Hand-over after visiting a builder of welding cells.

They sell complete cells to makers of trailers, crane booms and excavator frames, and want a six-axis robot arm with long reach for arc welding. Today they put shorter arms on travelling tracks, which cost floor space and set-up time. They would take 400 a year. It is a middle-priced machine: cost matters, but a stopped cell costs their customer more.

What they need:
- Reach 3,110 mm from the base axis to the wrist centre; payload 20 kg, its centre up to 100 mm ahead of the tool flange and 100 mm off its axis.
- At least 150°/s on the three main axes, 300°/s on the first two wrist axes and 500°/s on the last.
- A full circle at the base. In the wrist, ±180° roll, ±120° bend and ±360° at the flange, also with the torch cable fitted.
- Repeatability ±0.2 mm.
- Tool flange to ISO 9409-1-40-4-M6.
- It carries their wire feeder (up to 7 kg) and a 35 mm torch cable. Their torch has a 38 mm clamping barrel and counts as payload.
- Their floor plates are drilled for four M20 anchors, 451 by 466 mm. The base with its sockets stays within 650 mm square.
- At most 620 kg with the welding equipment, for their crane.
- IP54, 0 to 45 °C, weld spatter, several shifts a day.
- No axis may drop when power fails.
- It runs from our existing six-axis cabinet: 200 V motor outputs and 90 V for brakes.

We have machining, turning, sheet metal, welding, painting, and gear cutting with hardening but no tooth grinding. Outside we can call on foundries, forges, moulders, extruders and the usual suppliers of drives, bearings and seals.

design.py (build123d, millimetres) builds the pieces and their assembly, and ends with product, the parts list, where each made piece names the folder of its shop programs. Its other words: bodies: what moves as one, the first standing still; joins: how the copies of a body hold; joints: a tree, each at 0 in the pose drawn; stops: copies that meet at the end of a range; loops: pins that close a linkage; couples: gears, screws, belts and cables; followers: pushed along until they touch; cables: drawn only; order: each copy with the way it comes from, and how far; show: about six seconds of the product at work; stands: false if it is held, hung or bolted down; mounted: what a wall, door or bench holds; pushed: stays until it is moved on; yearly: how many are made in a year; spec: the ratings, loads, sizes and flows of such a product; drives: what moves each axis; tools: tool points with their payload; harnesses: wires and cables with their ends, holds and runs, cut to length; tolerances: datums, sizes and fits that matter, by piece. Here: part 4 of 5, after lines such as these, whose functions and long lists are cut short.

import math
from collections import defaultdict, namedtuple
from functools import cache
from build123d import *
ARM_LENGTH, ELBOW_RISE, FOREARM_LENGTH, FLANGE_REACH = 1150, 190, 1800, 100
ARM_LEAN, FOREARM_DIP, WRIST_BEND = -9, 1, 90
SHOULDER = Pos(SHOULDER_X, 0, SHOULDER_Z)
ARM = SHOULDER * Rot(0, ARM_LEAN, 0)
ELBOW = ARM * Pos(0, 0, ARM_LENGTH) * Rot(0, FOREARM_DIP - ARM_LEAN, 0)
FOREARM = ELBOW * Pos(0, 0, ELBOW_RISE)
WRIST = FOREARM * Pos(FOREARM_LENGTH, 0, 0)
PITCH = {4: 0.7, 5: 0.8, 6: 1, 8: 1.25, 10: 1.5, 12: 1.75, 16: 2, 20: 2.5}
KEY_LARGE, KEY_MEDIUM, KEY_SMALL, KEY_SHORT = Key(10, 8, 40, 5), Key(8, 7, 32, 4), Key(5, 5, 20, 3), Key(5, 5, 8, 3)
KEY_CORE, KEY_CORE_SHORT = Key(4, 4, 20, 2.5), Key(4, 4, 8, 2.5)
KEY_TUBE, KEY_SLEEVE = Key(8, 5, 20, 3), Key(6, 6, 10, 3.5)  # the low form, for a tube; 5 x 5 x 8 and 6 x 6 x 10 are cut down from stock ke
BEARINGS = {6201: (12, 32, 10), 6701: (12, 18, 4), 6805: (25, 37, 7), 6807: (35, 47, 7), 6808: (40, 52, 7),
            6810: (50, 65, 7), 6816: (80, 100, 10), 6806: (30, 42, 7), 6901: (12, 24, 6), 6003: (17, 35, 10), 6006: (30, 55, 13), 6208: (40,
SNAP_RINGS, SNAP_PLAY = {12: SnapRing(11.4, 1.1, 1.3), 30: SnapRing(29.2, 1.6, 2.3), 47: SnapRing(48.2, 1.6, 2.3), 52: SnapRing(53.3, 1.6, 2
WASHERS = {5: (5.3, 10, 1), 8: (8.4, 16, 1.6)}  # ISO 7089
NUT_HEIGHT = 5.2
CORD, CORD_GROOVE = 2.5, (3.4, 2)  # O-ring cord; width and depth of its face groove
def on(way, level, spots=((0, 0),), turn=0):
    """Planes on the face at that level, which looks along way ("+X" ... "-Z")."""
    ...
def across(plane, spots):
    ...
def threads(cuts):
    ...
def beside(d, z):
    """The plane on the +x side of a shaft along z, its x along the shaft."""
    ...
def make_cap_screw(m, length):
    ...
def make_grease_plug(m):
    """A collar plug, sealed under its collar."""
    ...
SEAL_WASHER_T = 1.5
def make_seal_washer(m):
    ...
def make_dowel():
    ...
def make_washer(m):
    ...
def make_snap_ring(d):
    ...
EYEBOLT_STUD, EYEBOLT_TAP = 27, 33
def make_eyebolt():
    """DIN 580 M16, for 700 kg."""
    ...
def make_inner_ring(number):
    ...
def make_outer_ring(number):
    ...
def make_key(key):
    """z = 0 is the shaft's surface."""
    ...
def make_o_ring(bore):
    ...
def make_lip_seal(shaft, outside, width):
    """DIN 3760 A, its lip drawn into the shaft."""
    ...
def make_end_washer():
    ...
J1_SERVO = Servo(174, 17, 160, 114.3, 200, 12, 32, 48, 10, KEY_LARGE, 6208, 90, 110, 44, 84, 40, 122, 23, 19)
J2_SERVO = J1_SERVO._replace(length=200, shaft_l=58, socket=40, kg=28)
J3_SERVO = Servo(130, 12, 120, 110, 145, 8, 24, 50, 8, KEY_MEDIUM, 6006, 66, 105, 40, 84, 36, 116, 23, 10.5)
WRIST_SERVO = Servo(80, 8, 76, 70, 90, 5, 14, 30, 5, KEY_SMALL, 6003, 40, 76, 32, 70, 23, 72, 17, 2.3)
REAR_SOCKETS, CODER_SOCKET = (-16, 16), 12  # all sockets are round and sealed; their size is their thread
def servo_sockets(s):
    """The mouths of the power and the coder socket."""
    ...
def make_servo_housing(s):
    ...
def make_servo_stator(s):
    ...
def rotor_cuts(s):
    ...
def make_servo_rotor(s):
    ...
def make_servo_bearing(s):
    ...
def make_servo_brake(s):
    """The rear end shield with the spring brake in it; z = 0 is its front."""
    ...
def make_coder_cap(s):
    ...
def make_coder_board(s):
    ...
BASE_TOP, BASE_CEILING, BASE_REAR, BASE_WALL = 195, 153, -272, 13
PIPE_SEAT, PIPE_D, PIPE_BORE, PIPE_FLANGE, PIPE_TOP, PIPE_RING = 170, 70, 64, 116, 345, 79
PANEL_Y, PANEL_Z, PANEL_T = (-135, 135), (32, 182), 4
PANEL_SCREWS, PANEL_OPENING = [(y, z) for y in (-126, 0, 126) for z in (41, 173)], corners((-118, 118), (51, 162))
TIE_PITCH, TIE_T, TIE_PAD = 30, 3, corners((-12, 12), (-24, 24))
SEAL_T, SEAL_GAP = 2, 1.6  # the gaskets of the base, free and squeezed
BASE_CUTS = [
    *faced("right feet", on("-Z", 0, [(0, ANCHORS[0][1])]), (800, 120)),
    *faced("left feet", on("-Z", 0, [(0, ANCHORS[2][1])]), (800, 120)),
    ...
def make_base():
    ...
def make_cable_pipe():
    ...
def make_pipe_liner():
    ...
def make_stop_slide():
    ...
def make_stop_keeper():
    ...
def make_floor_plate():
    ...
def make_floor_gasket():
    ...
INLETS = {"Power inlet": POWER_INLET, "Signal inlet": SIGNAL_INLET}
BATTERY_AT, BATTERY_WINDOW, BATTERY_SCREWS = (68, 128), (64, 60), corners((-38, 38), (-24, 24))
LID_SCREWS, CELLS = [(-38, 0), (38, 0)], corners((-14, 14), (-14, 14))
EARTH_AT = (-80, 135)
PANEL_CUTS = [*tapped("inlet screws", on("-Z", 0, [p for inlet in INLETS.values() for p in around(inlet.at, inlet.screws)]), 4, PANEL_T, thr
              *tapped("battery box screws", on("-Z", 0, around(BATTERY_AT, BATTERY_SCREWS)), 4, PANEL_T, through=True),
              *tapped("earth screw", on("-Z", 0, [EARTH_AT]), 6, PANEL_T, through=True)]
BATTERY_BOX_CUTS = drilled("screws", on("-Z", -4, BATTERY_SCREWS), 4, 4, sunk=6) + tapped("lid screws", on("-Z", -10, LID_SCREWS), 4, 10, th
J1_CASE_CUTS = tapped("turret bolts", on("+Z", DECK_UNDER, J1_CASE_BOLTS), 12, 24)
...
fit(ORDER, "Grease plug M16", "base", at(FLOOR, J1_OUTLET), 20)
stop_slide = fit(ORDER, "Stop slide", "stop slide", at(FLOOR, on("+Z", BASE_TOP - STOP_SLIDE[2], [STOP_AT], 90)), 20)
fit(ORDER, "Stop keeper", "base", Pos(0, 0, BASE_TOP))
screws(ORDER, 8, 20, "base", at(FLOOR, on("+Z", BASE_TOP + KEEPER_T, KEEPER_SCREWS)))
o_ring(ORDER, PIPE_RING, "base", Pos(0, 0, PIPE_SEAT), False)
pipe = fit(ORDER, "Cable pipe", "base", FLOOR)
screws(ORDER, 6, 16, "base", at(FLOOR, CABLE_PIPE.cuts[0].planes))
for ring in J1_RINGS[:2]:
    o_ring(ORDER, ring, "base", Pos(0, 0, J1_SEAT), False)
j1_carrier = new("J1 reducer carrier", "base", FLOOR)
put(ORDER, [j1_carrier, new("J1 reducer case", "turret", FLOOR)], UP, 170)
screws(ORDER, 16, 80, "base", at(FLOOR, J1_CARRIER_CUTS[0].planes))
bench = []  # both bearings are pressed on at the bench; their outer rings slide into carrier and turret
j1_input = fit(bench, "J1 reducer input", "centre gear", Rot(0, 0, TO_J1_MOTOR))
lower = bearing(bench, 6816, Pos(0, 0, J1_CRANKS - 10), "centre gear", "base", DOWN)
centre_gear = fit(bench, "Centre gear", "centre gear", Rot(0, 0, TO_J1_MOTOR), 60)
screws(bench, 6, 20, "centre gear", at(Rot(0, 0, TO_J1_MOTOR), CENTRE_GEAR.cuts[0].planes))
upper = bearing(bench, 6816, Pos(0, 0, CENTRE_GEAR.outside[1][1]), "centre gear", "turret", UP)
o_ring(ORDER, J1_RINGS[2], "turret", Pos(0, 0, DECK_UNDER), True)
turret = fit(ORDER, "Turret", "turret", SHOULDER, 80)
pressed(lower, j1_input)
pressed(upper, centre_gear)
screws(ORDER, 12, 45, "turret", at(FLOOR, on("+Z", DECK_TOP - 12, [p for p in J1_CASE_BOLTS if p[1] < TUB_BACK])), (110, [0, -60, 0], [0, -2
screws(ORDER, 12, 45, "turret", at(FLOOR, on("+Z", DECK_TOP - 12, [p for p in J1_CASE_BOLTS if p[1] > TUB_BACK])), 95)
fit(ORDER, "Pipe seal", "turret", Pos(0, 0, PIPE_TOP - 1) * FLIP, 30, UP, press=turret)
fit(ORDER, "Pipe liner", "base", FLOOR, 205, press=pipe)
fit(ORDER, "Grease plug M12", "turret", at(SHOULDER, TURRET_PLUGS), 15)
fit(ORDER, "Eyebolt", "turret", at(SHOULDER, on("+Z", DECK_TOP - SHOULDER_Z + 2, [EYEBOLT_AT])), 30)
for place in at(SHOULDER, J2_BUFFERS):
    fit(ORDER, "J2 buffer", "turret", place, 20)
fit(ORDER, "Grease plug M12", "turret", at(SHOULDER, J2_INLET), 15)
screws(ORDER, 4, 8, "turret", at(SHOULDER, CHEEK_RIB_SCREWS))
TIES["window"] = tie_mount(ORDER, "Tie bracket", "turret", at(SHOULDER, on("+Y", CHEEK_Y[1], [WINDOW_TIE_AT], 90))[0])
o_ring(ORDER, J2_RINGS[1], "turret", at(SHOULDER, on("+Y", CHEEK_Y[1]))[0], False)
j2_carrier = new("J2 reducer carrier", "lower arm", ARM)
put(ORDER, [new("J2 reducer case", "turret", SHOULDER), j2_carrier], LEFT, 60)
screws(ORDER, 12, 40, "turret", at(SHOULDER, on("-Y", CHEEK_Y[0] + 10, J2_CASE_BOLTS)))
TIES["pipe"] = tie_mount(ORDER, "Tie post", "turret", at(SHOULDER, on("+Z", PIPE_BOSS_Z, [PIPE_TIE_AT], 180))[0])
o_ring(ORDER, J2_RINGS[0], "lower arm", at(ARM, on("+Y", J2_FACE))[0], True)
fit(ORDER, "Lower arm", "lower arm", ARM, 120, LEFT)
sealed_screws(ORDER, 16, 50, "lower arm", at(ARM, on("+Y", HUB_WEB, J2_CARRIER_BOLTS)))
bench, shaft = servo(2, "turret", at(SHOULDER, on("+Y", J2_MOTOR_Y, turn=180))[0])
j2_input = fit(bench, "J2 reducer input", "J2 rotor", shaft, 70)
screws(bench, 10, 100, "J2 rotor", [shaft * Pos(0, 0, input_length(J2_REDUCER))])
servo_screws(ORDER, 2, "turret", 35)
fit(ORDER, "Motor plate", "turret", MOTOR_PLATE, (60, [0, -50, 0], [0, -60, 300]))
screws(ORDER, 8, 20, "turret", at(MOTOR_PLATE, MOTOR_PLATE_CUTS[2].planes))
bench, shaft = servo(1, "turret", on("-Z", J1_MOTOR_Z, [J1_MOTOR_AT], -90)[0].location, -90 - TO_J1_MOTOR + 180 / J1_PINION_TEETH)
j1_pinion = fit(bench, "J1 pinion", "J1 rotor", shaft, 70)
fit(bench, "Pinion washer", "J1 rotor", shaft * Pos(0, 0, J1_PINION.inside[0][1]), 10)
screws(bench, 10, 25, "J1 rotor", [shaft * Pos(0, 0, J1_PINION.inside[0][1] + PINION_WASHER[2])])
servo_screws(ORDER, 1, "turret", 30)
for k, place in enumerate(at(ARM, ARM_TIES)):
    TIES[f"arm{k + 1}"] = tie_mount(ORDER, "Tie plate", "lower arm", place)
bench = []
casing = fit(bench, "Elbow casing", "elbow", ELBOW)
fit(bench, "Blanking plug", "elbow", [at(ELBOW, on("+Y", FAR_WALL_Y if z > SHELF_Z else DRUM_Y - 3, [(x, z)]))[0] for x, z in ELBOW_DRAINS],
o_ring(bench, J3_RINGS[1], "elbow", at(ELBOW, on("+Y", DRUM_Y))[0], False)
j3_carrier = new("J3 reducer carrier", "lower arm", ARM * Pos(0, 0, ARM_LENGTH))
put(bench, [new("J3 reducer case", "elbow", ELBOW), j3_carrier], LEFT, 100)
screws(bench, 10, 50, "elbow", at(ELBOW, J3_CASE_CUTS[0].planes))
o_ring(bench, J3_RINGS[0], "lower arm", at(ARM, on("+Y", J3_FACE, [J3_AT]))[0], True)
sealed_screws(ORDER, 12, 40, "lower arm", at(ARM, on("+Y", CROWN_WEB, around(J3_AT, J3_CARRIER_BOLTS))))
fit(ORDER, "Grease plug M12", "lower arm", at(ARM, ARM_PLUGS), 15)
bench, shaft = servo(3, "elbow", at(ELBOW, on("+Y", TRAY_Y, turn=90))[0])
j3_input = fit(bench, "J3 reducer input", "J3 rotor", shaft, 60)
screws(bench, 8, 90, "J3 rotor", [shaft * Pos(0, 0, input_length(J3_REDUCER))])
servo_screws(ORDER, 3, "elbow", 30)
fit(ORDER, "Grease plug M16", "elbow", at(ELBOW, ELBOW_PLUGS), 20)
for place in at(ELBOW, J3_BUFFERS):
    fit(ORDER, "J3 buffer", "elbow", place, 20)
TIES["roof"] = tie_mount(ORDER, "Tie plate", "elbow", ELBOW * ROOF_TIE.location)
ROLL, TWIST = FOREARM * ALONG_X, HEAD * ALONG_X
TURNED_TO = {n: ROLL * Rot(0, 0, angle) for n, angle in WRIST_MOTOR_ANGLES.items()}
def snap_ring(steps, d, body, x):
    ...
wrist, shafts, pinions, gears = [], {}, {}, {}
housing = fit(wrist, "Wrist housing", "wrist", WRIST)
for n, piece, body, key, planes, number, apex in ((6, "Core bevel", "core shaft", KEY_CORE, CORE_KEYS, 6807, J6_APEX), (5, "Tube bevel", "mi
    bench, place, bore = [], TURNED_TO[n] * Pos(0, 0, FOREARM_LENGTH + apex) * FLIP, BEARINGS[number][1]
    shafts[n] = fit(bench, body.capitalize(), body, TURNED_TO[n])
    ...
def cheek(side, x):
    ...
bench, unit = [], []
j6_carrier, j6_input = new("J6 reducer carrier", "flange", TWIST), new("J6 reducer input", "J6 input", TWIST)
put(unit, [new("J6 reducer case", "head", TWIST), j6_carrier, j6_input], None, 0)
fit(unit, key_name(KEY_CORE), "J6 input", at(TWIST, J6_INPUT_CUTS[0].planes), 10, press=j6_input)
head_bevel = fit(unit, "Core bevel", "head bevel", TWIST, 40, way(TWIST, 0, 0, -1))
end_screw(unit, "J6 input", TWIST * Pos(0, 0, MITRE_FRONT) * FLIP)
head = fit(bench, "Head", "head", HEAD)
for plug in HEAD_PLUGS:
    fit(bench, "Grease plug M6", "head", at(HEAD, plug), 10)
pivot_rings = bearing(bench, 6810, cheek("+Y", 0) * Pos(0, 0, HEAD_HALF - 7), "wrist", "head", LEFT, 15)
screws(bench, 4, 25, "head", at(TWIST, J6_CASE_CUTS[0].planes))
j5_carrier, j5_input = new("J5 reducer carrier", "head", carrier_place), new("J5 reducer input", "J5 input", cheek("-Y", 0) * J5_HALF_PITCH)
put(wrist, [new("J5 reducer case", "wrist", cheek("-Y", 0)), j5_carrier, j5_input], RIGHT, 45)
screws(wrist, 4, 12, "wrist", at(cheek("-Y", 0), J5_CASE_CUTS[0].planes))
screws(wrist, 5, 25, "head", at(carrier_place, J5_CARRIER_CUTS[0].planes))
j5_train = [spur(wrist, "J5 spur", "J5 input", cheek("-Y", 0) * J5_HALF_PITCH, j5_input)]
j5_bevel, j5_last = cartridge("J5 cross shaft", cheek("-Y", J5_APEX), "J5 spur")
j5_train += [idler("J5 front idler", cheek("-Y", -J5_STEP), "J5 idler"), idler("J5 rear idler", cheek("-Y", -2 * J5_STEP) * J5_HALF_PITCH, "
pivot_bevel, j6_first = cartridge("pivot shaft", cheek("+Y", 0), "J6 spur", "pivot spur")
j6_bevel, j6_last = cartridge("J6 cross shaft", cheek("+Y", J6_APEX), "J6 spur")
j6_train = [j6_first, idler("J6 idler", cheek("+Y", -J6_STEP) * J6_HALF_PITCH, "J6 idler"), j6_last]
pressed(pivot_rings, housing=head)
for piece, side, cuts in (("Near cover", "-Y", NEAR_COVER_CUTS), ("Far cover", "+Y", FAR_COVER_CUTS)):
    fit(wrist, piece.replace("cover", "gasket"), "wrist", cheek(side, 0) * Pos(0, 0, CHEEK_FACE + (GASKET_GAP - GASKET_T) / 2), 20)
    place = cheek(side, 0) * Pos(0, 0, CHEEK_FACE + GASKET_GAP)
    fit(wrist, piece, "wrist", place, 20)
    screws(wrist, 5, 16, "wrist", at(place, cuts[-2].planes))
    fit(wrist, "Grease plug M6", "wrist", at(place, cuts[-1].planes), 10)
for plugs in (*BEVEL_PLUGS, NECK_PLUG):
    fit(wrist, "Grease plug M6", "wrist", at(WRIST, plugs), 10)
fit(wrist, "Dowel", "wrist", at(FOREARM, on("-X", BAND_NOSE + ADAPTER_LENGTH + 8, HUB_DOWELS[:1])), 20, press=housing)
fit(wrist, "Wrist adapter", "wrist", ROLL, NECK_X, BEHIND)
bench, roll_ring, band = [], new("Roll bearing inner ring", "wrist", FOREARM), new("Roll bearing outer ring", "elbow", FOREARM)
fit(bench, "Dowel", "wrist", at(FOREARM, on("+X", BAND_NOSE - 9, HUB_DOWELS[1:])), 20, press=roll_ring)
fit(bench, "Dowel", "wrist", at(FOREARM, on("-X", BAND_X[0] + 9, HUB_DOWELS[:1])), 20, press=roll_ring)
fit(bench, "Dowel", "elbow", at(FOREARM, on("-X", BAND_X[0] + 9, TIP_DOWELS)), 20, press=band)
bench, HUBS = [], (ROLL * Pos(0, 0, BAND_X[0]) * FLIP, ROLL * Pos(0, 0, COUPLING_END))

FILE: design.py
tube = fit(bench, "Outer shaft", "wrist", ROLL)
hubs = [fit(bench, "Tube hub", "wrist", place, 20, way(place, 0, 0, -1)) for place in HUBS]
JOINS.extend([hub, tube, "weld"] for hub in hubs)
for hub, place in zip(hubs, HUBS):
    pressed(bearing(bench, 6806, place * Pos(0, 0, TUBE_HUB.start), "middle shaft", "wrist", way(place, 0, 0, -1), 15), housing=hub)
mount(wrist, "J4 shaft", bench, BEHIND, NECK_X)
screws(wrist, 6, 80, "wrist", at(HUBS[0], TUBE_HUB.cuts[0].planes), together=2)
fit(wrist, "Coupling", "wrist", FOREARM, COUPLING_END, BEHIND)
screws(wrist, 6, 20, "wrist", at(HUBS[1], TUBE_HUB.cuts[0].planes), together=2)
fit(wrist, "Forearm", "elbow", FOREARM, NECK_X, BEHIND)
scoop_screws(wrist, 5, 35, TIP_POCKETS, on("-X", TIP_SEAT, TIP_SCREWS))
bench = []
gear_case = fit(bench, "Gear case", "elbow", FOREARM)
o_ring(bench, GEAR_CASE_RING, "elbow", at(FOREARM, on("-X", PLATE_X[1]))[0], True)
for place in at(FOREARM, GEAR_CASE_PLUGS):
    fit(bench, "Grease plug M12", "elbow", place, 15)
pressed(bearing(bench, 6901, at(FOREARM, on("+X", PLATE_X[0] + OUTBOARD_Z, J4_PINION_AT))[0], "J4 rotor", "elbow", BEHIND, 80), housing=gear_case)
j4_carrier, j4_input = new("J4 reducer carrier", "wrist", FOREARM), new("J4 reducer input", "J4 input", TURNED_TO[4])
put(bench, [new("J4 reducer case", "elbow", FOREARM), j4_carrier, j4_input], AHEAD, 100)
screws(bench, 6, 45, "elbow", at(FOREARM, J4_CASE_CUTS[0].planes))
fit(bench, "Dowel", "elbow", at(FOREARM, on("+X", NOSE_X - 9, ADAPTER_DOWEL)), 20, press=gear_case)
adapter = fit(bench, "Forearm adapter", "elbow", ROLL)

screws(bench, 8, 30, "elbow", at(ROLL, FOREARM_ADAPTER.cuts[0].planes))
fit(bench, "Dowel", "elbow", at(FOREARM, on("+X", ROOT_X - 9, ROOT_DOWELS)), 20, press=adapter)
mount(wrist, "gear case", bench, BEHIND, ROOT_X)
scoop_screws(wrist, 8, 50, ROOT_POCKETS, on("+X", ROOT_SEAT, ROOT_SCREWS))
screws(wrist, 6, 50, "wrist", at(FOREARM, J4_CARRIER_CUTS[0].planes), 145)
fit(wrist, key_name(KEY_SLEEVE), "J4 input", at(TURNED_TO[4], beside(SLEEVE_D, GEAR_PLANES[4] + ELBOW_FACE / 2)), 10, press=j4_input)
gears[4] = fit(wrist, "J4 gear", "J4 input", TURNED_TO[4] * Pos(0, 0, GEAR_PLANES[4]), 80, BEHIND)
fit(wrist, "Shaft circlip", "J4 input", TURNED_TO[4] * Pos(0, 0, GEAR_PLANES[4] - 1.8), 70, BEHIND)
for n, body, key, planes, d in ((5, "middle shaft", KEY_TUBE, MIDDLE_KEYS, MIDDLE_TUBE[1]), (6, "core shaft", KEY_CORE_SHORT, CORE_KEYS, CORE_D)):
    place, (rear, front) = TURNED_TO[n] * Pos(0, 0, GEAR_PLANES[n]), GEAR_GROOVES[n]
    snap_ring(wrist, d, body, front)
    fit(wrist, key_name(key), body, at(TURNED_TO[n], planes[:1]), 10, press=shafts[n])
    gears[n] = fit(wrist, f"J{n} gear", f"J{n} gear", place, 70, BEHIND)
    snap_ring(wrist, d, body, rear)
    keyed(f"J{n} gear", "elbow", body, place * Pos(0, 0, ELBOW_FACE / 2), d)
pressed(bearing(ORDER, 6201, ROLL * Pos(0, 0, CORE_SHAFT.z0), "core shaft", "elbow", AHEAD), housing=casing)
fit(ORDER, "Dowel", "elbow", at(FOREARM, on("+X", PLATE_X[1] - 9, GEAR_CASE_DOWELS)), 20, press=casing)
mount(ORDER, "upper arm", wrist, AHEAD, 90)
screws(ORDER, 10, 50, "elbow", at(FOREARM, GEAR_CASE_CUTS[-1].planes))
fit(ORDER, "Dowel", "flange", at(TWIST, on("+Z", J6_FACE - 8, FLANGE_DOWEL)), 20, press=j6_carrier)
flange = fit(ORDER, "Tool flange", "flange", TWIST, 20)
screws(ORDER, 5, 12, "flange", at(TWIST, TOOL_FLANGE.cuts[0].planes))

hinge("J4", "elbow", ROLL * Pos(0, 0, sum(BAND_X) / 2), [-200, 200])
hinge("J5", "wrist", cheek("+Y", 0), [-140 - WRIST_BEND, 140 - WRIST_BEND], J6=-90)  # folded right back, the torch must stand aside
hinge("J6", "head", TWIST * Pos(0, 0, J6_FACE - 20), [-450, 450])
hinge("J4 input", "elbow", ROLL * Pos(0, 0, sum(J4_X) / 2))
hinge("J6 input", "flange", TWIST * Pos(0, 0, J6_FACE - 20))
keyed("head bevel", "head", "J6 input", TWIST * Pos(0, 0, 33), CORE_D)
for body, place in (("J5 input", cheek("-Y", 0)), ("J5 cross shaft", cheek("-Y", J5_APEX)), ("J6 cross shaft", cheek("+Y", J6_APEX))):
    hinge(body, "wrist", place * Pos(0, 0, CARTRIDGE_SEAT))
hinge("pivot shaft", "head", cheek("+Y", 0) * Pos(0, 0, CARTRIDGE_SEAT))
keyed("pivot spur", "wrist", "pivot shaft", cheek("+Y", 0) * Pos(0, 0, STUB_KEY_AT), STUB_D)
hinge("middle shaft", "wrist", ROLL * Pos(0, 0, FOREARM_LENGTH + J5_PINION_SEAT))
hinge("core shaft", "wrist", ROLL * Pos(0, 0, FOREARM_LENGTH + J6_PINION_SEAT))
couple("J4 input", "J4", -35, j4_input, j4_carrier, unit=True)
couple("J5 input", "J5", 49, j5_input, j5_carrier, unit=True)
couple("J6 input", "J6", -42, j6_input, j6_carrier, unit=True)  # against the carrier, in which it runs; 41 against the case
couple("pivot shaft", "head bevel", -1, pivot_bevel, head_bevel)
for bodies, train in ((("J5 input", "J5 front idler", "J5 rear idler", "J5 cross shaft"), j5_train), (("pivot spur", "J6 idler", "J6 cross shaft"), j6_train)):
    for k in range(1, len(train)):
        couple(bodies[k], bodies[k - 1], -1, train[k], train[k - 1])
couple("middle shaft", "J5 cross shaft", 1, pinions[5], j5_bevel)
couple("core shaft", "J6 cross shaft", 1, pinions[6], j6_bevel)

# ---------------------------------------------------------------- wrist servos
for n, centre, piece, driven, length in zip((4, 5, 6), WRIST_MOTORS, (J4_PINION, J5_PINION, J6_PINION), ("J4 input", "J5 gear", "J6 gear"), (90, 45, 20)):
    bench, shaft = servo(n, "elbow", at(ELBOW, on("+X", PLATE_X[0], [centre]))[0], WRIST_MOTOR_ANGLES[n])
    pinion = fit(bench, f"J{n} pinion", f"J{n} rotor", shaft)
    if piece is J4_PINION:
        fit(bench, "Pinion journal", "J4 rotor", shaft, 15, press=pinion)
        screws(bench, 5, length, "J4 rotor", [shaft * Pos(0, 0, JOURNAL_END)])
    else:
        end_screw(bench, f"J{n} rotor", shaft * Pos(0, 0, piece.inside[0][1]), length)
    mount(ORDER, f"J{n} servo", bench, BEHIND, (JOURNAL_END + 6.5, [0, -40, 0], [-30, 0, 0], [0, -260, 0]) if n == 4 else 360)
    servo_screws(ORDER, n, "elbow", 20, [-40, 0, 0], [0, -400, 0])
    couple(f"J{n} rotor", driven, -SHAFT_TEETH[n] / MOTOR_TEETH[n], pinion, gears[n])

# ---------------------------------------------------------------- connector plate and covers
fit(ORDER, "Rear plate", "elbow", at(ELBOW, on("+X", ELBOW_REAR - REAR_PLATE_T)), 10, BEHIND)
screws(ORDER, 5, 12, "elbow", at(ELBOW, on("-X", ELBOW_REAR - REAR_PLATE_T, REAR_SCREWS)))
TIES["elbow"] = tie_mount(ORDER, "Tie bracket", "elbow", at(ELBOW, on("-X", ELBOW_REAR - REAR_PLATE_T, [ELBOW_TIE_AT], 90))[0], 16)
PANEL, bench = on("+X", BASE_REAR - SEAL_GAP - PANEL_T)[0].location, []
BATTERY = PANEL * Pos(*BATTERY_AT)
panel_gasket = fit(ORDER, "Panel gasket", "base", PANEL * Pos(0, 0, PANEL_T + (SEAL_GAP - SEAL_T) / 2), 20, [-1, 0, 0])
fit(bench, "Connector plate", "base", PANEL)
for piece, inlet in INLETS.items():
    fit(bench, piece, "base", PANEL * Pos(*inlet.at), 25, [-1, 0, 0])
screws(bench, 4, 8, "base", at(PANEL * Pos(0, 0, -4), PANEL_CUTS[0].planes))
fit(bench, "Battery box", "base", BATTERY, 50, [-1, 0, 0])
screws(bench, 4, 8, "base", at(BATTERY, BATTERY_BOX_CUTS[0].planes))
earth_screw = screws(bench, 6, 20, "base", at(PANEL, on("-Z", 0, [EARTH_AT])))
for z in (PANEL_T, PANEL_T + NUT_HEIGHT + 1):  # the first nut locks the stud, the second clamps the earth ring
    fit(bench, "Nut", "base", PANEL * Pos(*EARTH_AT, z), 20)
mount(ORDER, "connector plate", bench, [-1, 0, 0], 50)
screws(ORDER, 6, 16, "base", at(PANEL, on("-Z", 0, PANEL_SCREWS)))
fit(ORDER, "Cell", "base", [BATTERY * Pos(*p, 40 if k % 2 else -10) * Rot(180 * (k % 2), 0, 0) for k, p in enumerate(CELLS)], 55, [-1, 0, 0])
fit(ORDER, "Battery lid", "base", BATTERY, 10, [-1, 0, 0])
screws(ORDER, 4, 12, "base", at(BATTERY, on("-Z", -14, LID_SCREWS)))
fit(ORDER, "Window grommet", "turret", at(SHOULDER, on("-Y", TUB_BACK, [WINDOW_AT])), (48, [0, -250, 250]), press=turret)  # slit, it opens round the harness
fit(ORDER, "Shoulder cover", "turret", SHOULDER, 330, RIGHT)
screws(ORDER, 8, 20, "turret", at(SHOULDER, across(RIM.offset(COVER_RIM_T), RIM_SCREWS)))
fit(ORDER, "Entry grommet", "elbow", at(ELBOW, on("+X", ELBOW_REAR - REAR_PLATE_T)), 60, RIGHT)  # slit, it opens round the harness; the cover shuts it in
fit(ORDER, "Elbow cover", "elbow", ELBOW, 220, RIGHT)
screws(ORDER, 6, 16, "elbow", at(ELBOW, on("-Y", ELBOW_SIDE, SIDE_SCREWS)))
screws(ORDER, 6, 45, "elbow", at(ELBOW, on("+X", PLATE_X[1], FRONT_SCREWS)))

# ---------------------------------------------------------------- welding equipment
bench = []
fit(bench, "Wire feeder", "elbow", ELBOW)
fit(bench, "Feeder plate", "elbow", ELBOW * Pos(0, 0, PLATE_TOP), 20, way(ELBOW, 0, 0, -1))
screws(bench, 8, 20, "elbow", at(ELBOW, on("-Z", PLATE_TOP, FEEDER_SCREWS)))
mount(ORDER, "wire feeder", bench, way(ELBOW), 30)
screws(ORDER, 8, 20, "elbow", at(ELBOW, on("+Z", PLATE_TOP + FEEDER_PLATE_T, EQUIPMENT_SCREWS)))
SUPPORT = FOREARM * Pos(SUPPORT_SCREWS[0][0], 0, SUPPORT_PAD)
fit(ORDER, "Cable support", "elbow", SUPPORT, 20)
screws(ORDER, 6, 12, "elbow", at(FOREARM, on("+Z", SUPPORT_PAD + CABLE_SUPPORT.t, SUPPORT_SCREWS)))
fit(ORDER, "Grommet", "elbow", at(FOREARM, on("+X", SUPPORT_X - CABLE_SUPPORT.t / 2, [(0, SUPPORT_EYE)])), 20)
fit(ORDER, "Dowel", "flange", at(TWIST, on("+Z", FLANGE_REACH - 9, TOOL_DOWEL)), 20, press=flange)
fit(ORDER, "Shock sensor", "flange", TWIST, 20)
fit(ORDER, "Screw M6x20", "flange", at(TWIST, SENSOR_CUTS[0].planes), 85)
fit(ORDER, "Torch bracket", "flange", TOOL, 20, way(TWIST))
fit(ORDER, "Screw M6x40", "flange", at(TOOL, BRACKET_CUTS[0].planes), 65)
fit(ORDER, "Torch", "flange", TOOL * TORCH, 40, way(TOOL * TORCH, 1, 0, 0))
fit(ORDER, "Torch cap", "flange", TOOL * TORCH, 40, way(TOOL * TORCH, 1, 0, 0))
screws(ORDER, 5, 20, "flange", at(TOOL * TORCH, CAP_CUTS[-1].planes))
JOINS.append(["Torch-1", "Torch cap-1", "clamp"])

# ================================================================ wiring
# Supply, all from the controller's cabinet through the two inlets on the base; its breaker and fuses guard every
# rail, and its two-channel stop circuit cuts the amplifiers and lets the brakes fall.
#   Motor phases, 200 V: J1 27 A (6 mm2), J2 37.5 A (10 mm2), J3 15 A (AWG12), J4 to J6 3.5 A (AWG18); power inlet to each servo's power socket.
#   At 0.8 N m/A, the most that 200 V allow at their top speed, these currents give the three large servos their rated torque.
#   Brakes, 90 V DC, 0.4 A each (AWG20): through the same plugs.
#   Pulse coders, 5 V 0.3 A each, with their data pair: signal inlet to each coder, one screened cable each.
#   Coder backup, 6 V under 1 mA: four cells in the base, through two crimped splices to a pair of cores in each coder cable.
#   The wire feeder and the torch are fed by the welding source through the supply hose.
POWER = {1: ("6 mm2", 27), 2: ("10 mm2", 37.5), 3: ("AWG12", 15), 4: ("AWG18", 3.5), 5: ("AWG18", 3.5), 6: ("AWG18", 3.5)}


def coder_cores(n):
    return (("+5V", "red", 0.3), ("0V", "black", 0.3), (f"J{n} RD+", "green", 0.02), (f"J{n} RD-", "yellow", 0.02), ("BAT+", "pink", 0.001), ("BAT-", "grey", 0.001))


def inlet_end(piece, columns):
    place = PANEL * Pos(*INLETS[piece].at, 14)
    return {"on": f"{piece}-1", "by": "spring", "at": spot(place, 0, 0, 0), "out": way(place), "keyed": "by the size of its housing",
            "pins": {str(pin + 1): spot(place, 9 * (pin // 4 - (columns - 1) / 2), 7 * (pin % 4) - 10.5, 0) for pin in range(4 * columns)}}


def motor_ends(n):
    (names, place), s = MOTORS[n], SERVOS[n][1]
    exits = {1: [1, 0, 0], 2: [0, 0, -1], 3: BEHIND, 4: way(ELBOW, 0, 0, -1), 5: way(ELBOW, 0, 0, -1), 6: way(ELBOW, 0, 0, -1)}  # all plugs are angled
    return {f"{kind}{n}": {"on": host, "by": plug, "at": spot(mouth, 0, 0, 0), "out": way(mouth), "keyed": "axis number on a sleeve",
                           "exit": exits[n], "row": list(Vector(way(mouth)).cross(Vector(exits[n]))), **({"amps": 30, "mm2": 6} if plug == "M23 6" else {})}
            for kind, host, plug, mouth in zip(("power", "coder"), (names[3 if s is WRIST_SERVO else 0], names[3]), (f"M{s.socket} 6", f"M{CODER_SOCKET} 8"), at(place, servo_sockets(s)))}


def tie(name, bundle):
    host, place = TIES[name]
    if host.startswith("Tie plate"):
        return {"tie": host, "at": spot(place, 29, 0, TIE_T + bundle / 2), "along": way(place, 1, 0, 0)}
    angle, rise = (TIE_POST, POST_RISE) if host.startswith("Tie post") else (TIE_BRACKET, 0)
    return {"tie": host, "at": spot(place, angle.reach + bundle / 2, 0, angle.radius + angle.t + rise + 19), "along": way(place)}


def sleeved(*via):
    return {"via": list(via), "cover": "sleeve"}


HARNESS = {
    "name": "Robot harness", "after": panel_gasket,
    "ends": {"rmp": inlet_end("Power inlet", 10), "rp": inlet_end("Signal inlet", 6), **{name: end for n in SERVOS for name, end in motor_ends(n).items()},
             "jackets": {"by": "strip", "at": [-216, 38, 62], "along": [0.5, -0.87, 0]},
             "plus": {"by": "splice", "at": [-195, 90, 100], "along": UP}, "minus": {"by": "splice", "at": [-195, 102, 100], "along": UP},
             "battery": {"on": "Battery box-1", "by": "lead", "at": spot(BATTERY, 0, 0, 44), "out": way(BATTERY), "row": LEFT, "pitch": 4},
             "earth": {"on": earth_screw, "by": "ring M6", "at": spot(PANEL, *EARTH_AT, PANEL_T + NUT_HEIGHT), "out": LEFT, "row": way(PANEL)}},
    "holds": {**{name: tie(name, 27 if name in ("base", "pipe") else 19) for name in TIES},
              "fan": {"at": [-165, 0, 60], "along": [1, 0, 0]}, "split": {"at": spot(ELBOW, -138, *ELBOW_ENTRY), "along": AHEAD}},
    "runs": [["rmp", 130, "fan"], ["rp", 75, "jackets", 68, "fan"], ["battery", 80, "plus", 85, "jackets"], ["plus", 20, "minus"], ["earth", 170, [-240, -25, 120], "fan"], ["fan", 55, "base"],
             sleeved("base", 565, [-35, 0, 75], [0, 0, 160], [5, 0, 340], "pipe"),
             sleeved("pipe", 360, [15, -45, 590], [10, -100, 530], [10, -150, 460], "power1"), ["pipe", 235, [0, -40, 590], [-30, -80, 570], "coder1"],
             sleeved("pipe", 265, [30, -40, 585], [35, -70, 520], [35, -95, 480], "power2"), ["pipe", 430, [30, -38, 600], [45, -80, 490], [55, -190, 470], "coder2"],
             sleeved("pipe", 475, [0, -25, 600], [-15, -70, 550], [-20, -60, 450], [-20, 0, 418], spot(SHOULDER, WINDOW_AT[0], 50, WINDOW_AT[1]), "window"),
             sleeved("window", 725, spot(SHOULDER, -165, 290, -165), spot(SHOULDER, -110, 400, -70), spot(SHOULDER, -25, 370, 100), "arm1"),
             sleeved("arm1", 232, "arm2", 230, "arm3"),
             sleeved("arm3", 930, spot(ARM, -70, 280, 950), spot(ELBOW, -70, 280, 40), spot(ELBOW, 0, 250, 230), spot(ELBOW, 80, 150, 312), "roof"),
             sleeved("roof", 600, spot(ELBOW, -30, 15, 320), spot(ELBOW, -170, 15, 318), spot(ELBOW, -275, 15, 215), "elbow"),
             ["elbow", 47, "split"],
             sleeved("split", 185, spot(ELBOW, -105, -45, 108), "power3"), ["split", 260, spot(ELBOW, -105, -45, 108), "coder3"],
             *[run for n, y, z, length in ((4, -25, 95, 125), (5, -20, 150, 160), (6, 20, 165, 160))
               for run in (sleeved("split", length, spot(ELBOW, -108, y, z), f"power{n}"), ["split", length, spot(ELBOW, -108, y, z), f"coder{n}"])]],
    "wires": [*[[net if net == "PE" else f"J{n} {net}", f"rmp.{6 * n - 5 + k}", f"power{n}.{k + 1}", f"{size if k < 4 else 'AWG20'} {colour} PTFE flex 600 V", (amps, amps, amps, 0, 0.4, 0.4)[k]]
                for n, (size, amps) in POWER.items()
                for k, (net, colour) in enumerate((("U", "red"), ("V", "white"), ("W", "black"), ("PE", "green-yellow"), ("BK+", "brown"), ("BK-", "blue")))],
              ["PE", "earth.1", "rmp.37", "10 mm2 green-yellow PTFE flex 600 V"], ["BAT+", "battery.1", "plus.1", "AWG22 red", 0.001], ["BAT-", "battery.2", "minus.1", "AWG22 black", 0.001],
              *[[net, {"BAT+": "plus.1", "BAT-": "minus.1"}.get(net, f"rp.{4 * n - 3 + k}"), f"jackets.{6 * n - 5 + k}", f"0.25 mm2 {colour}", amps]
                for n in SERVOS for k, (net, colour, amps) in enumerate(coder_cores(n))]],
    "cables": [{"kind": "6x0.25 screened robot cable", "d": 5.6, "from": "jackets", "to": f"coder{n}",
                "cores": [[net, str(6 * n - 5 + k), str(k + 1), colour, amps] for k, (net, colour, amps) in enumerate(coder_cores(n))]} for n in SERVOS]}

ON_TORCH = TOOL * TORCH
SENSOR_LEAD = {  # the shock sensor's opening contact goes back to the stop circuit through the torch cable
    "name": "Shock sensor lead",
    "ends": {"sensor": {"on": "Shock sensor-1", "by": "lead", "at": spot(TOOL, (SENSOR_D - 3) / 2, 0, -122), "out": way(TOOL, 1, 0, 0), "row": LEFT, "pitch": 1.5},
             "torch": {"on": "Torch-1", "by": "M8 3", "at": spot(ON_TORCH, -24.5, 0, 100), "out": way(ON_TORCH, -1, 0, 0), "row": LEFT}},
    "runs": [["sensor", 95, "torch"]],
    "cables": [{"kind": "2x0.25 robot cable", "d": 4.5, "from": "sensor", "to": "torch", "cores": [["HBK 24V", "1", "1", "brown", 0.02], ["HBK", "2", "2", "black", 0.02]]}]}
WELDING_CABLES = [
    {"d": 35, "finish": "#2b2b2b rubber", "through": [  # the torch cable round its wire liner
        ["elbow", spot(ELBOW, FEEDER_X[1] + 40, *FEEDER_OUTLET), AHEAD], ["elbow", spot(FOREARM, 210, -85, 238), AHEAD], ["elbow", spot(FOREARM, 500, -55, 190), AHEAD],
        ["elbow", spot(FOREARM, SUPPORT_X, 0, SUPPORT_EYE), AHEAD], ["wrist", spot(WRIST, -520, 70, 85), way(WRIST, 0.8, 0.25, -0.45)],
        ["wrist", spot(WRIST, -200, 108, 45), AHEAD], ["wrist", spot(WRIST, 30, 102, 60), way(WRIST, 1, -0.15, 0)],
        ["flange", spot(ON_TORCH, 0, 0, TORCH_TOP), way(ON_TORCH, 0, 0, -1)]]},
    {"d": 41, "finish": "#222222 rubber", "through": [  # its boot at the feeder
        ["elbow", spot(ELBOW, FEEDER_X[1] + 40, *FEEDER_OUTLET), AHEAD], ["elbow", spot(FOREARM, 210, -85, 238), AHEAD]]},
    {"d": 48, "finish": "black rubber", "through": [  # the supply hose: wire conduit, welding current, gas and control
        ["elbow", spot(ELBOW, FEEDER_X[0] - 26, -90, 410), BEHIND], ["elbow", spot(ELBOW, -350, -30, 200), [0, 0.1, -1]], ["turret", [-430, 0, 1090], [-0.1, 0, -1]],
        ["base", [-720, 0, 525], [-1, 0, 0]], ["base", [-1010, 0, 736], [-0.6, 0, 0.8]], ["base", [-1330, 0, 945], [-1, 0, 0]], ["base", [-1900, 0, 24], [-1, 0, 0]]]},
    {"d": 13, "finish": "#c8484a plastic", "through": [  # cooling water to the torch
        ["elbow", spot(ELBOW, FEEDER_X[1] + 4, -72, 470), AHEAD], ["elbow", spot(ELBOW, FEEDER_X[1] + 52, -84, 436), [0, 0, -1]]]},
    *[{"d": 9, "finish": finish, "through": [  # gas and water leads
        ["elbow", spot(ELBOW, FEEDER_X[0] - 16, y, 368), BEHIND], ["elbow", spot(ELBOW, -480, y, top), BEHIND], ["elbow", spot(ELBOW, -480, y + 20, top - 110), AHEAD],
        ["elbow", spot(ELBOW, -350, -70, 300), way(ELBOW, 0.8, 0.6, 0)]]} for finish, y, top in (("#b0484a plastic", -155, 450), ("#7f9cc4 plastic", -130, 420))]]

# ================================================================ pieces
YELLOW, IRON, CAST_ALUMINIUM, GEAR_STEEL, SHEET = "#f0c419 paint", "ductile iron", "aluminium A356", "case-hardening steel 16MnCr5", "mild steel S235"


def made(name, material, finish, cuts=()):
    return {name: {"folder": name.lower().replace(" ", "_"), "material": material, "finish": finish, **({"threads": threads(cuts)} if threads(cuts) else {})}}


def bought(name, what, material, finish, grams, cuts=(), **more):
    return {name: {"bought": what, "material": material, "finish": finish, "grams": round(grams, 1), **({"threads": threads(cuts)} if threads(cuts) else {}), **more}}


def stud(m, length):
    return [{"male": True, "d": m, "pitch": PITCH[m], "from": [0, 0, 0], "to": [0, 0, -length]}]


def servo_pieces(name, what, s):
    shares = (("servo housing", "aluminium", "black paint", 0.14), ("servo stator", "steel", "copper", 0.38), ("servo rotor", "steel", "steel", 0.26), ("servo brake", "steel", "black paint", 0.175),
              ("servo bearing", "steel", "steel", 0.012), ("coder cap", "PBT-GF30", "#c8201e plastic", 0.019), ("coder board", "FR4", "green plastic", 0.002))
    return {k: v for part, material, finish, share in shares
            for k, v in bought(f"{name} {part}", what, material, finish, 1000 * s.kg * share, rotor_cuts(s) if part == "servo rotor" else ()).items()}


def reducer_pieces(n, what, kg, cuts):
    return {k: v for part, finish, mass, holes in zip(("case", "carrier", "input"), ("black paint", "steel", "steel"), kg, cuts)
            for k, v in bought(f"J{n} reducer {part}", what, "steel", finish, 1000 * mass, holes).items()}


def bearing_pieces(number):
    bore, outside, width = BEARINGS[number]
    grams = (outside ** 2 - bore ** 2) * width * 0.0042
    return {k: v for ring, share in (("inner", 0.35), ("outer", 0.65))
            for k, v in bought(f"Bearing {number} {ring} ring", f"ball bearing {number}-2RS {bore}x{outside}x{width}", "steel", "steel", grams * share).items()}


PIECES = {
    **made("Base", IRON, "#3c3c3c paint", BASE_CUTS), **made("Turret", IRON, YELLOW, TURRET_CUTS), **made("Lower arm", IRON, YELLOW, LOWER_ARM_CUTS),

    **made("Shoulder cover", CAST_ALUMINIUM, YELLOW), **made("Elbow casing", CAST_ALUMINIUM, YELLOW, ELBOW_CASING_CUTS),
    **made("Elbow cover", CAST_ALUMINIUM, YELLOW, ELBOW_COVER_CUTS), **made("Gear case", CAST_ALUMINIUM, YELLOW, GEAR_CASE_CUTS),
    **made("Forearm", CAST_ALUMINIUM, YELLOW, FOREARM_CUTS), **made("Wrist housing", CAST_ALUMINIUM, YELLOW, WRIST_HOUSING_CUTS),
    **made("Head", CAST_ALUMINIUM, YELLOW, HEAD_CUTS), **made("Forearm adapter", "aluminium 6061-T6", YELLOW, FOREARM_ADAPTER.cuts),
    **made("Near cover", "aluminium 6061-T6", YELLOW, NEAR_COVER_CUTS), **made("Far cover", "aluminium 6061-T6", YELLOW, FAR_COVER_CUTS),
    **made("Torch bracket", "aluminium 6061-T6", "#2e2826 paint", BRACKET_CUTS), **made("Torch cap", "aluminium 6061-T6", "#2e2826 paint"),
    **{k: v for name, piece in (("Centre gear", CENTRE_GEAR), ("J1 pinion", J1_PINION), ("J4 pinion", J4_PINION), ("J5 pinion", J5_PINION), ("J6 pinion", J6_PINION),
                                ("J4 gear", J4_GEAR), ("J5 gear", J5_GEAR), ("J6 gear", J6_GEAR), ("J5 spur", J5_SPUR), ("J5 idler", J5_IDLER), ("J6 spur", J6_SPUR),
                                ("J6 idler", J6_IDLER), ("Cross bevel", CROSS_BEVEL), ("Core bevel", CORE_BEVEL), ("Tube bevel", TUBE_BEVEL))
       for k, v in made(name, GEAR_STEEL, "steel", piece.cuts).items()},
    **made("Core shaft", "steel C45", "steel"), **made("Middle shaft", "structural steel S355", "steel"), **made("Outer shaft", "structural steel S355", "steel"),
    **made("Motor plate", "aluminium 7075-T6", "aluminium", MOTOR_PLATE_CUTS), **made("Wrist adapter", "aluminium 6061-T6", YELLOW),
    **made("Cable pipe", "steel C45", "blackened steel"), **made("Tube hub", "structural steel S355", "steel"), **made("Cartridge", "steel C45", "steel"), **made("Idler post", "steel C45", "steel"),
    **made("Bearing spacer", "steel C45", "steel"), **made("Pinion journal", "steel C45", "steel"), **made("Cartridge shim", SHEET, "steel"),
    **made("Stop slide", "steel C45", "blackened steel"), **made("Stop keeper", "structural steel S355", "zinc steel"), **made("Floor plate", SHEET, "#3c3c3c paint"),
    **made("Pipe liner", "acetal (POM)", "white plastic"), **made("Tool flange", "steel C45", "blackened steel", TOOL_FLANGE.cuts),
    **made("Connector plate", SHEET, "#3c3c3c paint", PANEL_CUTS), **made("Rear plate", SHEET, YELLOW), **made("Feeder plate", SHEET, "black paint"),
    **made("Tie plate", "structural steel S355", YELLOW), **made("Tie bracket", "structural steel S355", YELLOW),
    **made("Tie post", "structural steel S355", YELLOW), **made("Cable support", "structural steel S355", "zinc steel"),
    **{k: v for name in ("Near", "Far", "Panel", "Floor") for k, v in made(f"{name} gasket", "rubber", "black rubber").items()},  # nitrile
    **made("End washer", SHEET, "blackened steel"), **made("Pinion washer", SHEET, "blackened steel"),
    **servo_pieces("J1", "AC servo motor 200 V 4.5 kW, 22 N m at 27 A, top speed 4000 rpm, with 90 V brake and absolute encoder", J1_SERVO),
    **servo_pieces("J2", "AC servo motor 200 V 5.5 kW, 30 N m at 37.5 A, top speed 4200 rpm, with 90 V brake and absolute encoder", J2_SERVO),
    **servo_pieces("J3", "AC servo motor 200 V 2.7 kW, 12 N m at 15 A, top speed 4000 rpm, with 90 V brake and absolute encoder", J3_SERVO),
    **servo_pieces("Wrist", "AC servo motor 200 V 0.75 kW 1.8 N m 5000 rpm with 90 V brake and absolute encoder", WRIST_SERVO),
    **reducer_pieces(1, "hollow cycloidal reducer, class RV-200C, 34.86:1, 1960 N m", (23, 31, 1.5), (J1_CASE_CUTS, (), J1_INPUT_CUTS)),
    **reducer_pieces(2, "cycloidal reducer, class RV-380N, 139:1, 3724 N m", (18.5, 24.7, 0.8), (J2_CASE_CUTS, J2_CARRIER_CUTS, ())),
    **reducer_pieces(3, "cycloidal reducer, class RV-160N, 121:1, 1600 N m", (11, 10.5, 0.5), ((), J3_CARRIER_CUTS, ())),
    **reducer_pieces(4, "hollow cycloidal reducer, size 140, 35:1, 115 N m", (2.1, 2, 0.5), ((), (), ())),
    **reducer_pieces(5, "cycloidal reducer, size 70, 49:1, 50 N m", (0.32, 0.36, 0.08), ((), (), STUB_CUTS)),
    **reducer_pieces(6, "cycloidal reducer, size 60, 41:1, 37 N m", (0.39, 0.46, 0.12), ((), J6_CARRIER_CUTS, J6_INPUT_CUTS)),
    **bought("Roll bearing outer ring", "sealed crossed roller bearing 55x120x15 with mounting holes", "steel", "chrome", 620, BAND_CUTS),
    **bought("Roll bearing inner ring", "sealed crossed roller bearing 55x120x15 with mounting holes", "steel", "steel", 430),
    **bought("Coupling", "metal bellows coupling with tapped flanges 80x56, free of backlash, 200 N m rated, 300 peak", "steel", "steel", 950, COUPLING_CUTS),
    **{k: v for number in BEARINGS if f"Bearing {number} inner ring" in PLACES for k, v in bearing_pieces(number).items()},
    **{name: {"bought": name.replace("Screw", "ISO4762"), "finish": "blackened steel"} for name in PLACES if name.startswith("Screw")},
    **{name: {"bought": f"ORING {name.split()[1]}x{CORD}", "material": "rubber NBR"} for name in PLACES if name.startswith("O-ring")},
    **{name: {"bought": name.replace("Key", "parallel key DIN 6885 A"), "material": "steel", "finish": "steel"} for name in PLACES if name.startswith("Key")},
    **{f"Grease plug M{m}": {"bought": f"collar screw plug M{m} with bonded seal", "material": "steel", "finish": "blackened steel", "threads": stud(m, m)} for m in (6, 12, 16)},
    **{f"Seal washer M{m}": {"bought": f"bonded seal washer {m + 0.7}x{1.5 * m:g}x{SEAL_WASHER_T}", "material": "steel", "finish": "zinc steel"} for m in (12, 16)},
    "Nut": {"bought": "ISO4032 M6", "finish": "zinc steel"}, "Dowel": {"bought": "ISO2338 6x16"},
    **{f"Washer M{m}": {"bought": f"ISO7089 M{m}", "finish": "blackened steel"} for m in WASHERS},
    **{k: v for d, ring in SNAP_RINGS.items() for k, v in bought(f"Snap ring {d}", f"snap ring Seeger {'SW' if ring.groove_d < d else 'SB'} {d}", "spring steel", "blackened steel",
                                                                 0.024 * d * ring.groove * ring.rim, flexible=True).items()},
    **bought("Shaft circlip", "circlip DIN 471 45x1.75", "spring steel", "blackened steel", 8, flexible=True),
    **bought("Pipe seal", "radial shaft seal DIN 3760 A 70x85x8", "rubber NBR", "black rubber", 22),
    **bought("Eyebolt", "eyebolt DIN 580 M16", "steel", "zinc steel", 290, threads=stud(16, EYEBOLT_STUD)),
    **bought("J2 buffer", "rubber stop buffer 48x30 on an M10 stud", "rubber NR", "black rubber", 110, threads=stud(10, 16)),
    **bought("J3 buffer", "rubber stop buffer 30x15 on an M8 stud", "rubber NR", "black rubber", 30, threads=stud(8, 12.8)),
    **bought("Power inlet", "heavy-duty bulkhead connector, size 24 B, IP65, modular insert with 9 poles of 40 A, 20 of 16 A and 12 of 10 A, 250 V", "aluminium", "grey paint", 340),
    **bought("Signal inlet", "heavy-duty bulkhead connector, size 10 B, IP65, insert with 42 poles of 10 A", "aluminium", "grey paint", 190),
    **bought("Blanking plug", "rubber blanking plug for a 20 hole", "rubber EPDM", "black rubber", 3),
    **bought("Damping ring", "rubber damping ring for a bearing of 18x4, in a 21 bore", "rubber NBR", "black rubber", 1),
    **bought("Battery box", "panel battery box for four C cells, with lid and leads", "ABS", "black plastic", 90, BATTERY_BOX_CUTS),
    **bought("Battery lid", "lid of the panel battery box", "ABS", "black plastic", 20),
    **bought("Cell", "alkaline C cell LR14 1.5 V", "steel", "#c8a030 paint", 66),
    **bought("Wire feeder", "robot wire feeder, four rolls, 42 V 100 W", "steel", "#262626 plastic", 6200, FEEDER_CUTS),
    **bought("Grommet", "rubber grommet 38 for a 48 hole", "rubber EPDM", "#d0d0d0 rubber", 18),
    **bought("Window grommet", "slit rubber cable grommet 34 for a 40 hole, 45 long", "rubber EPDM", "black rubber", 24),
    **bought("Entry grommet", "slit slide-in rubber grommet 25 for a 30 notch", "rubber EPDM", "black rubber", 9),
    **bought("Shock sensor", "torch shock sensor for an ISO 9409-1-40 flange", "aluminium", "black paint", 700, SENSOR_CUTS),
    **bought("Torch", "robot MIG torch 350 A with swan neck, contact tip and nozzle", "brass", "#2b2b2b plastic", 1400)}

if __name__ == "__main__":
    assembly = Compound(children=[
        PLACES["Base"][0] * make_base(),  # Base-1
        *[place * piece for piece in [make_tie_plate()] for place in PLACES["Tie plate"]],  # Tie plate
        *[place * piece for piece in [make_cap_screw(6, 12)] for place in PLACES["Screw M6x12"]],  # Screw M6x12
        PLACES["Floor gasket"][0] * make_floor_gasket(),  # Floor gasket-1
        PLACES["Floor plate"][0] * make_floor_plate(),  # Floor plate-1
        *[place * piece for piece in [make_cap_screw(5, 12)] for place in PLACES["Screw M5x12"]],  # Screw M5x12
        *[place * piece for piece in [make_eyebolt()] for place in PLACES["Eyebolt"]],  # Eyebolt
        *[place * piece for piece in [make_grease_plug(16)] for place in PLACES["Grease plug M16"]],  # Grease plug M16
        PLACES["Stop slide"][0] * make_stop_slide(),  # Stop slide-1
        PLACES["Stop keeper"][0] * make_stop_keeper(),  # Stop keeper-1
        *[place * piece for piece in [make_cap_screw(8, 20)] for place in PLACES["Screw M8x20"]],  # Screw M8x20
        PLACES["O-ring 79"][0] * make_o_ring(79),  # O-ring 79-1
        PLACES["Cable pipe"][0] * make_cable_pipe(),  # Cable pipe-1
        *[place * piece for piece in [make_cap_screw(6, 16)] for place in PLACES["Screw M6x16"]],  # Screw M6x16
        PLACES["O-ring 195"][0] * make_o_ring(195),  # O-ring 195-1
        PLACES["O-ring 255"][0] * make_o_ring(255),  # O-ring 255-1
        PLACES["J1 reducer carrier"][0] * make_j1_reducer_carrier(),  # J1 reducer carrier-1
        PLACES["J1 reducer case"][0] * make_j1_reducer_case(),  # J1 reducer case-1
        *[place * piece for piece in [make_cap_screw(16, 80)] for place in PLACES["Screw M16x80"]],  # Screw M16x80
        *[place * piece for piece in [make_inner_ring(6816)] for place in PLACES["Bearing 6816 inner ring"]],  # Bearing 6816 inner ring
        *[place * piece for piece in [make_outer_ring(6816)] for place in PLACES["Bearing 6816 outer ring"]],  # Bearing 6816 outer ring
        PLACES["J1 reducer input"][0] * make_j1_reducer_input(),  # J1 reducer input-1
        PLACES["Centre gear"][0] * make_centre_gear(),  # Centre gear-1
        *[place * piece for piece in [make_cap_screw(6, 20)] for place in PLACES["Screw M6x20"]],  # Screw M6x20
        PLACES["O-ring 322"][0] * make_o_ring(322),  # O-ring 322-1
        PLACES["Turret"][0] * make_turret(),  # Turret-1
        *[place * piece for piece in [make_cap_screw(12, 45)] for place in PLACES["Screw M12x45"]],  # Screw M12x45
        PLACES["Pipe seal"][0] * make_lip_seal(PIPE_D, 85.3, 8),  # Pipe seal-1
        PLACES["Pipe liner"][0] * make_pipe_liner(),  # Pipe liner-1
        *[place * piece for piece in [make_grease_plug(12)] for place in PLACES["Grease plug M12"]],  # Grease plug M12
        *[place * piece for piece in [make_buffer(48, 30, 10)] for place in PLACES["J2 buffer"]],  # J2 buffer
        *[place * piece for piece in [make_cap_screw(4, 8)] for place in PLACES["Screw M4x8"]],  # Screw M4x8
        *[place * piece for piece in [make_tie_bracket()] for place in PLACES["Tie bracket"]],  # Tie bracket
        PLACES["O-ring 270"][0] * make_o_ring(270),  # O-ring 270-1
        PLACES["J2 reducer carrier"][0] * make_j2_reducer_carrier(),  # J2 reducer carrier-1
        PLACES["J2 reducer case"][0] * make_j2_reducer_case(),  # J2 reducer case-1
        *[place * piece for piece in [make_cap_screw(12, 40)] for place in PLACES["Screw M12x40"]],  # Screw M12x40
        PLACES["Tie post"][0] * make_tie_post(),  # Tie post-1
        PLACES["O-ring 210"][0] * make_o_ring(210),  # O-ring 210-1
        PLACES["Lower arm"][0] * make_lower_arm(),  # Lower arm-1
        *[place * piece for piece in [make_seal_washer(16)] for place in PLACES["Seal washer M16"]],  # Seal washer M16
        *[place * piece for piece in [make_cap_screw(16, 50)] for place in PLACES["Screw M16x50"]],  # Screw M16x50
        PLACES["J2 servo housing"][0] * make_servo_housing(J2_SERVO),  # J2 servo housing-1
        PLACES["J2 servo stator"][0] * make_servo_stator(J2_SERVO),  # J2 servo stator-1
        PLACES["J2 servo rotor"][0] * make_servo_rotor(J2_SERVO),  # J2 servo rotor-1
        PLACES["J2 coder cap"][0] * make_coder_cap(J2_SERVO),  # J2 coder cap-1
        PLACES["J2 coder board"][0] * make_coder_board(J2_SERVO),  # J2 coder board-1
        PLACES["J2 servo brake"][0] * make_servo_brake(J2_SERVO),  # J2 servo brake-1
        *[place * piece for piece in [make_servo_bearing(J2_SERVO)] for place in PLACES["J2 servo bearing"]],  # J2 servo bearing
        *[place * piece for piece in [make_key(KEY_LARGE)] for place in PLACES["Key 10x8x40"]],  # Key 10x8x40
        *[place * piece for piece in [make_o_ring(122)] for place in PLACES["O-ring 122"]],  # O-ring 122
        PLACES["J2 reducer input"][0] * make_j2_reducer_input(),  # J2 reducer input-1
        PLACES["Screw M10x100"][0] * make_cap_screw(10, 100),  # Screw M10x100-1
        *[place * piece for piece in [make_cap_screw(12, 35)] for place in PLACES["Screw M12x35"]],  # Screw M12x35
        PLACES["Motor plate"][0] * make_motor_plate(),  # Motor plate-1
        PLACES["J1 servo housing"][0] * make_servo_housing(J1_SERVO),  # J1 servo housing-1
        PLACES["J1 servo stator"][0] * make_servo_stator(J1_SERVO),  # J1 servo stator-1
        PLACES["J1 servo rotor"][0] * make_servo_rotor(J1_SERVO),  # J1 servo rotor-1
        PLACES["J1 coder cap"][0] * make_coder_cap(J1_SERVO),  # J1 coder cap-1
        PLACES["J1 coder board"][0] * make_coder_board(J1_SERVO),  # J1 coder board-1
        PLACES["J1 servo brake"][0] * make_servo_brake(J1_SERVO),  # J1 servo brake-1
        *[place * piece for piece in [make_servo_bearing(J1_SERVO)] for place in PLACES["J1 servo bearing"]],  # J1 servo bearing
        PLACES["J1 pinion"][0] * make_j1_pinion(),  # J1 pinion-1
        PLACES["Pinion washer"][0] * make_pinion_washer(),  # Pinion washer-1
        PLACES["Screw M10x25"][0] * make_cap_screw(10, 25),  # Screw M10x25-1
        *[place * piece for piece in [make_cap_screw(12, 30)] for place in PLACES["Screw M12x30"]],  # Screw M12x30
        PLACES["Elbow casing"][0] * make_elbow_casing(),  # Elbow casing-1
        *[place * piece for piece in [make_blanking_plug()] for place in PLACES["Blanking plug"]],  # Blanking plug
        PLACES["O-ring 208"][0] * make_o_ring(208),  # O-ring 208-1
        PLACES["J3 reducer carrier"][0] * make_j3_reducer_carrier(),  # J3 reducer carrier-1
        PLACES["J3 reducer case"][0] * make_j3_reducer_case(),  # J3 reducer case-1
        *[place * piece for piece in [make_cap_screw(10, 50)] for place in PLACES["Screw M10x50"]],  # Screw M10x50
        PLACES["O-ring 150"][0] * make_o_ring(150),  # O-ring 150-1
        *[place * piece for piece in [make_seal_washer(12)] for place in PLACES["Seal washer M12"]],  # Seal washer M12
        PLACES["J3 servo housing"][0] * make_servo_housing(J3_SERVO),  # J3 servo housing-1
        PLACES["J3 servo stator"][0] * make_servo_stator(J3_SERVO),  # J3 servo stator-1
        PLACES["J3 servo rotor"][0] * make_servo_rotor(J3_SERVO),  # J3 servo rotor-1
        PLACES["J3 coder cap"][0] * make_coder_cap(J3_SERVO),  # J3 coder cap-1
        PLACES["J3 coder board"][0] * make_coder_board(J3_SERVO),  # J3 coder board-1
        PLACES["J3 servo brake"][0] * make_servo_brake(J3_SERVO),  # J3 servo brake-1
        *[place * piece for piece in [make_servo_bearing(J3_SERVO)] for place in PLACES["J3 servo bearing"]],  # J3 servo bearing
        PLACES["Key 8x7x32"][0] * make_key(KEY_MEDIUM),  # Key 8x7x32-1
        PLACES["O-ring 116"][0] * make_o_ring(116),  # O-ring 116-1
        PLACES["J3 reducer input"][0] * make_j3_reducer_input(),  # J3 reducer input-1

        PLACES["Screw M8x90"][0] * make_cap_screw(8, 90),  # Screw M8x90-1
        *[place * piece for piece in [make_cap_screw(8, 30)] for place in PLACES["Screw M8x30"]],  # Screw M8x30
        *[place * piece for piece in [make_buffer(30, J3_BUFFER_HEIGHT, 8)] for place in PLACES["J3 buffer"]],  # J3 buffer
        PLACES["Wrist housing"][0] * make_wrist_housing(),  # Wrist housing-1
        PLACES["Core shaft"][0] * make_core_shaft(),  # Core shaft-1
        *[place * piece for piece in [make_key(KEY_CORE)] for place in PLACES["Key 4x4x20"]],  # Key 4x4x20
        *[place * piece for piece in [make_core_bevel()] for place in PLACES["Core bevel"]],  # Core bevel
        *[place * piece for piece in [make_inner_ring(6807)] for place in PLACES["Bearing 6807 inner ring"]],  # Bearing 6807 inner ring
        *[place * piece for piece in [make_outer_ring(6807)] for place in PLACES["Bearing 6807 outer ring"]],  # Bearing 6807 outer ring
        *[place * piece for piece in [make_snap_ring(12)] for place in PLACES["Snap ring 12"]],  # Snap ring 12
        *[place * piece for piece in [make_inner_ring(6701)] for place in PLACES["Bearing 6701 inner ring"]],  # Bearing 6701 inner ring
        *[place * piece for piece in [make_outer_ring(6701)] for place in PLACES["Bearing 6701 outer ring"]],  # Bearing 6701 outer ring
        *[place * piece for piece in [make_damping_ring()] for place in PLACES["Damping ring"]],  # Damping ring
        PLACES["Snap ring 47"][0] * make_snap_ring(47),  # Snap ring 47-1
        PLACES["Middle shaft"][0] * make_middle_shaft(),  # Middle shaft-1
        *[place * piece for piece in [make_key(KEY_TUBE)] for place in PLACES["Key 8x5x20"]],  # Key 8x5x20
        PLACES["Tube bevel"][0] * make_tube_bevel(),  # Tube bevel-1
        *[place * piece for piece in [make_inner_ring(6808)] for place in PLACES["Bearing 6808 inner ring"]],  # Bearing 6808 inner ring
        *[place * piece for piece in [make_outer_ring(6808)] for place in PLACES["Bearing 6808 outer ring"]],  # Bearing 6808 outer ring
        PLACES["Snap ring 52"][0] * make_snap_ring(52),  # Snap ring 52-1
        PLACES["J6 reducer carrier"][0] * make_j6_reducer_carrier(),  # J6 reducer carrier-1
        PLACES["J6 reducer input"][0] * make_j6_reducer_input(),  # J6 reducer input-1
        PLACES["J6 reducer case"][0] * make_j6_reducer_case(),  # J6 reducer case-1
        *[place * piece for piece in [make_end_washer()] for place in PLACES["End washer"]],  # End washer
        PLACES["Head"][0] * make_head(),  # Head-1
        *[place * piece for piece in [make_grease_plug(6)] for place in PLACES["Grease plug M6"]],  # Grease plug M6
        PLACES["Bearing 6810 inner ring"][0] * make_inner_ring(6810),  # Bearing 6810 inner ring-1
        PLACES["Bearing 6810 outer ring"][0] * make_outer_ring(6810),  # Bearing 6810 outer ring-1
        *[place * piece for piece in [make_cap_screw(4, 25)] for place in PLACES["Screw M4x25"]],  # Screw M4x25
        PLACES["J5 reducer carrier"][0] * make_j5_reducer_carrier(),  # J5 reducer carrier-1
        PLACES["J5 reducer input"][0] * make_j5_reducer_input(),  # J5 reducer input-1
        PLACES["J5 reducer case"][0] * make_j5_reducer_case(),  # J5 reducer case-1
        *[place * piece for piece in [make_cap_screw(4, 12)] for place in PLACES["Screw M4x12"]],  # Screw M4x12
        *[place * piece for piece in [make_cap_screw(5, 25)] for place in PLACES["Screw M5x25"]],  # Screw M5x25
        *[place * piece for piece in [make_key(KEY_SHORT)] for place in PLACES["Key 5x5x8"]],  # Key 5x5x8
        *[place * piece for piece in [make_j5_spur()] for place in PLACES["J5 spur"]],  # J5 spur
        *[place * piece for piece in [make_cross_bevel()] for place in PLACES["Cross bevel"]],  # Cross bevel
        *[place * piece for piece in [make_inner_ring(6805)] for place in PLACES["Bearing 6805 inner ring"]],  # Bearing 6805 inner ring
        *[place * piece for piece in [make_outer_ring(6805)] for place in PLACES["Bearing 6805 outer ring"]],  # Bearing 6805 outer ring
        *[place * piece for piece in [make_bearing_spacer()] for place in PLACES["Bearing spacer"]],  # Bearing spacer
        *[place * piece for piece in [make_cartridge()] for place in PLACES["Cartridge"]],  # Cartridge
        *[place * piece for piece in [make_cartridge_shim()] for place in PLACES["Cartridge shim"]],  # Cartridge shim
        *[place * piece for piece in [make_idler_post()] for place in PLACES["Idler post"]],  # Idler post
        *[place * piece for piece in [make_j5_idler()] for place in PLACES["J5 idler"]],  # J5 idler
        *[place * piece for piece in [make_inner_ring(6201)] for place in PLACES["Bearing 6201 inner ring"]],  # Bearing 6201 inner ring
        *[place * piece for piece in [make_outer_ring(6201)] for place in PLACES["Bearing 6201 outer ring"]],  # Bearing 6201 outer ring
        *[place * piece for piece in [make_j6_spur()] for place in PLACES["J6 spur"]],  # J6 spur
        PLACES["J6 idler"][0] * make_j6_idler(),  # J6 idler-1
        PLACES["Near gasket"][0] * make_near_gasket(),  # Near gasket-1
        PLACES["Near cover"][0] * make_near_cover(),  # Near cover-1
        *[place * piece for piece in [make_cap_screw(5, 16)] for place in PLACES["Screw M5x16"]],  # Screw M5x16
        PLACES["Far gasket"][0] * make_far_gasket(),  # Far gasket-1
        PLACES["Far cover"][0] * make_far_cover(),  # Far cover-1
        *[place * piece for piece in [make_dowel()] for place in PLACES["Dowel"]],  # Dowel
        PLACES["Wrist adapter"][0] * make_wrist_adapter(),  # Wrist adapter-1
        PLACES["Roll bearing inner ring"][0] * make_roll_bearing_inner_ring(),  # Roll bearing inner ring-1
        PLACES["Roll bearing outer ring"][0] * make_roll_bearing_outer_ring(),  # Roll bearing outer ring-1
        PLACES["Outer shaft"][0] * make_outer_shaft(),  # Outer shaft-1
        *[place * piece for piece in [make_tube_hub()] for place in PLACES["Tube hub"]],  # Tube hub
        *[place * piece for piece in [make_inner_ring(6806)] for place in PLACES["Bearing 6806 inner ring"]],  # Bearing 6806 inner ring
        *[place * piece for piece in [make_outer_ring(6806)] for place in PLACES["Bearing 6806 outer ring"]],  # Bearing 6806 outer ring
        *[place * piece for piece in [make_cap_screw(6, 80)] for place in PLACES["Screw M6x80"]],  # Screw M6x80
        PLACES["Coupling"][0] * make_coupling(),  # Coupling-1
        PLACES["Forearm"][0] * make_forearm(),  # Forearm-1
        *[place * piece for piece in [make_washer(5)] for place in PLACES["Washer M5"]],  # Washer M5
        *[place * piece for piece in [make_cap_screw(5, 35)] for place in PLACES["Screw M5x35"]],  # Screw M5x35
        PLACES["Gear case"][0] * make_gear_case(),  # Gear case-1
        PLACES["O-ring 190"][0] * make_o_ring(190),  # O-ring 190-1
        PLACES["Bearing 6901 inner ring"][0] * make_inner_ring(6901),  # Bearing 6901 inner ring-1
        PLACES["Bearing 6901 outer ring"][0] * make_outer_ring(6901),  # Bearing 6901 outer ring-1
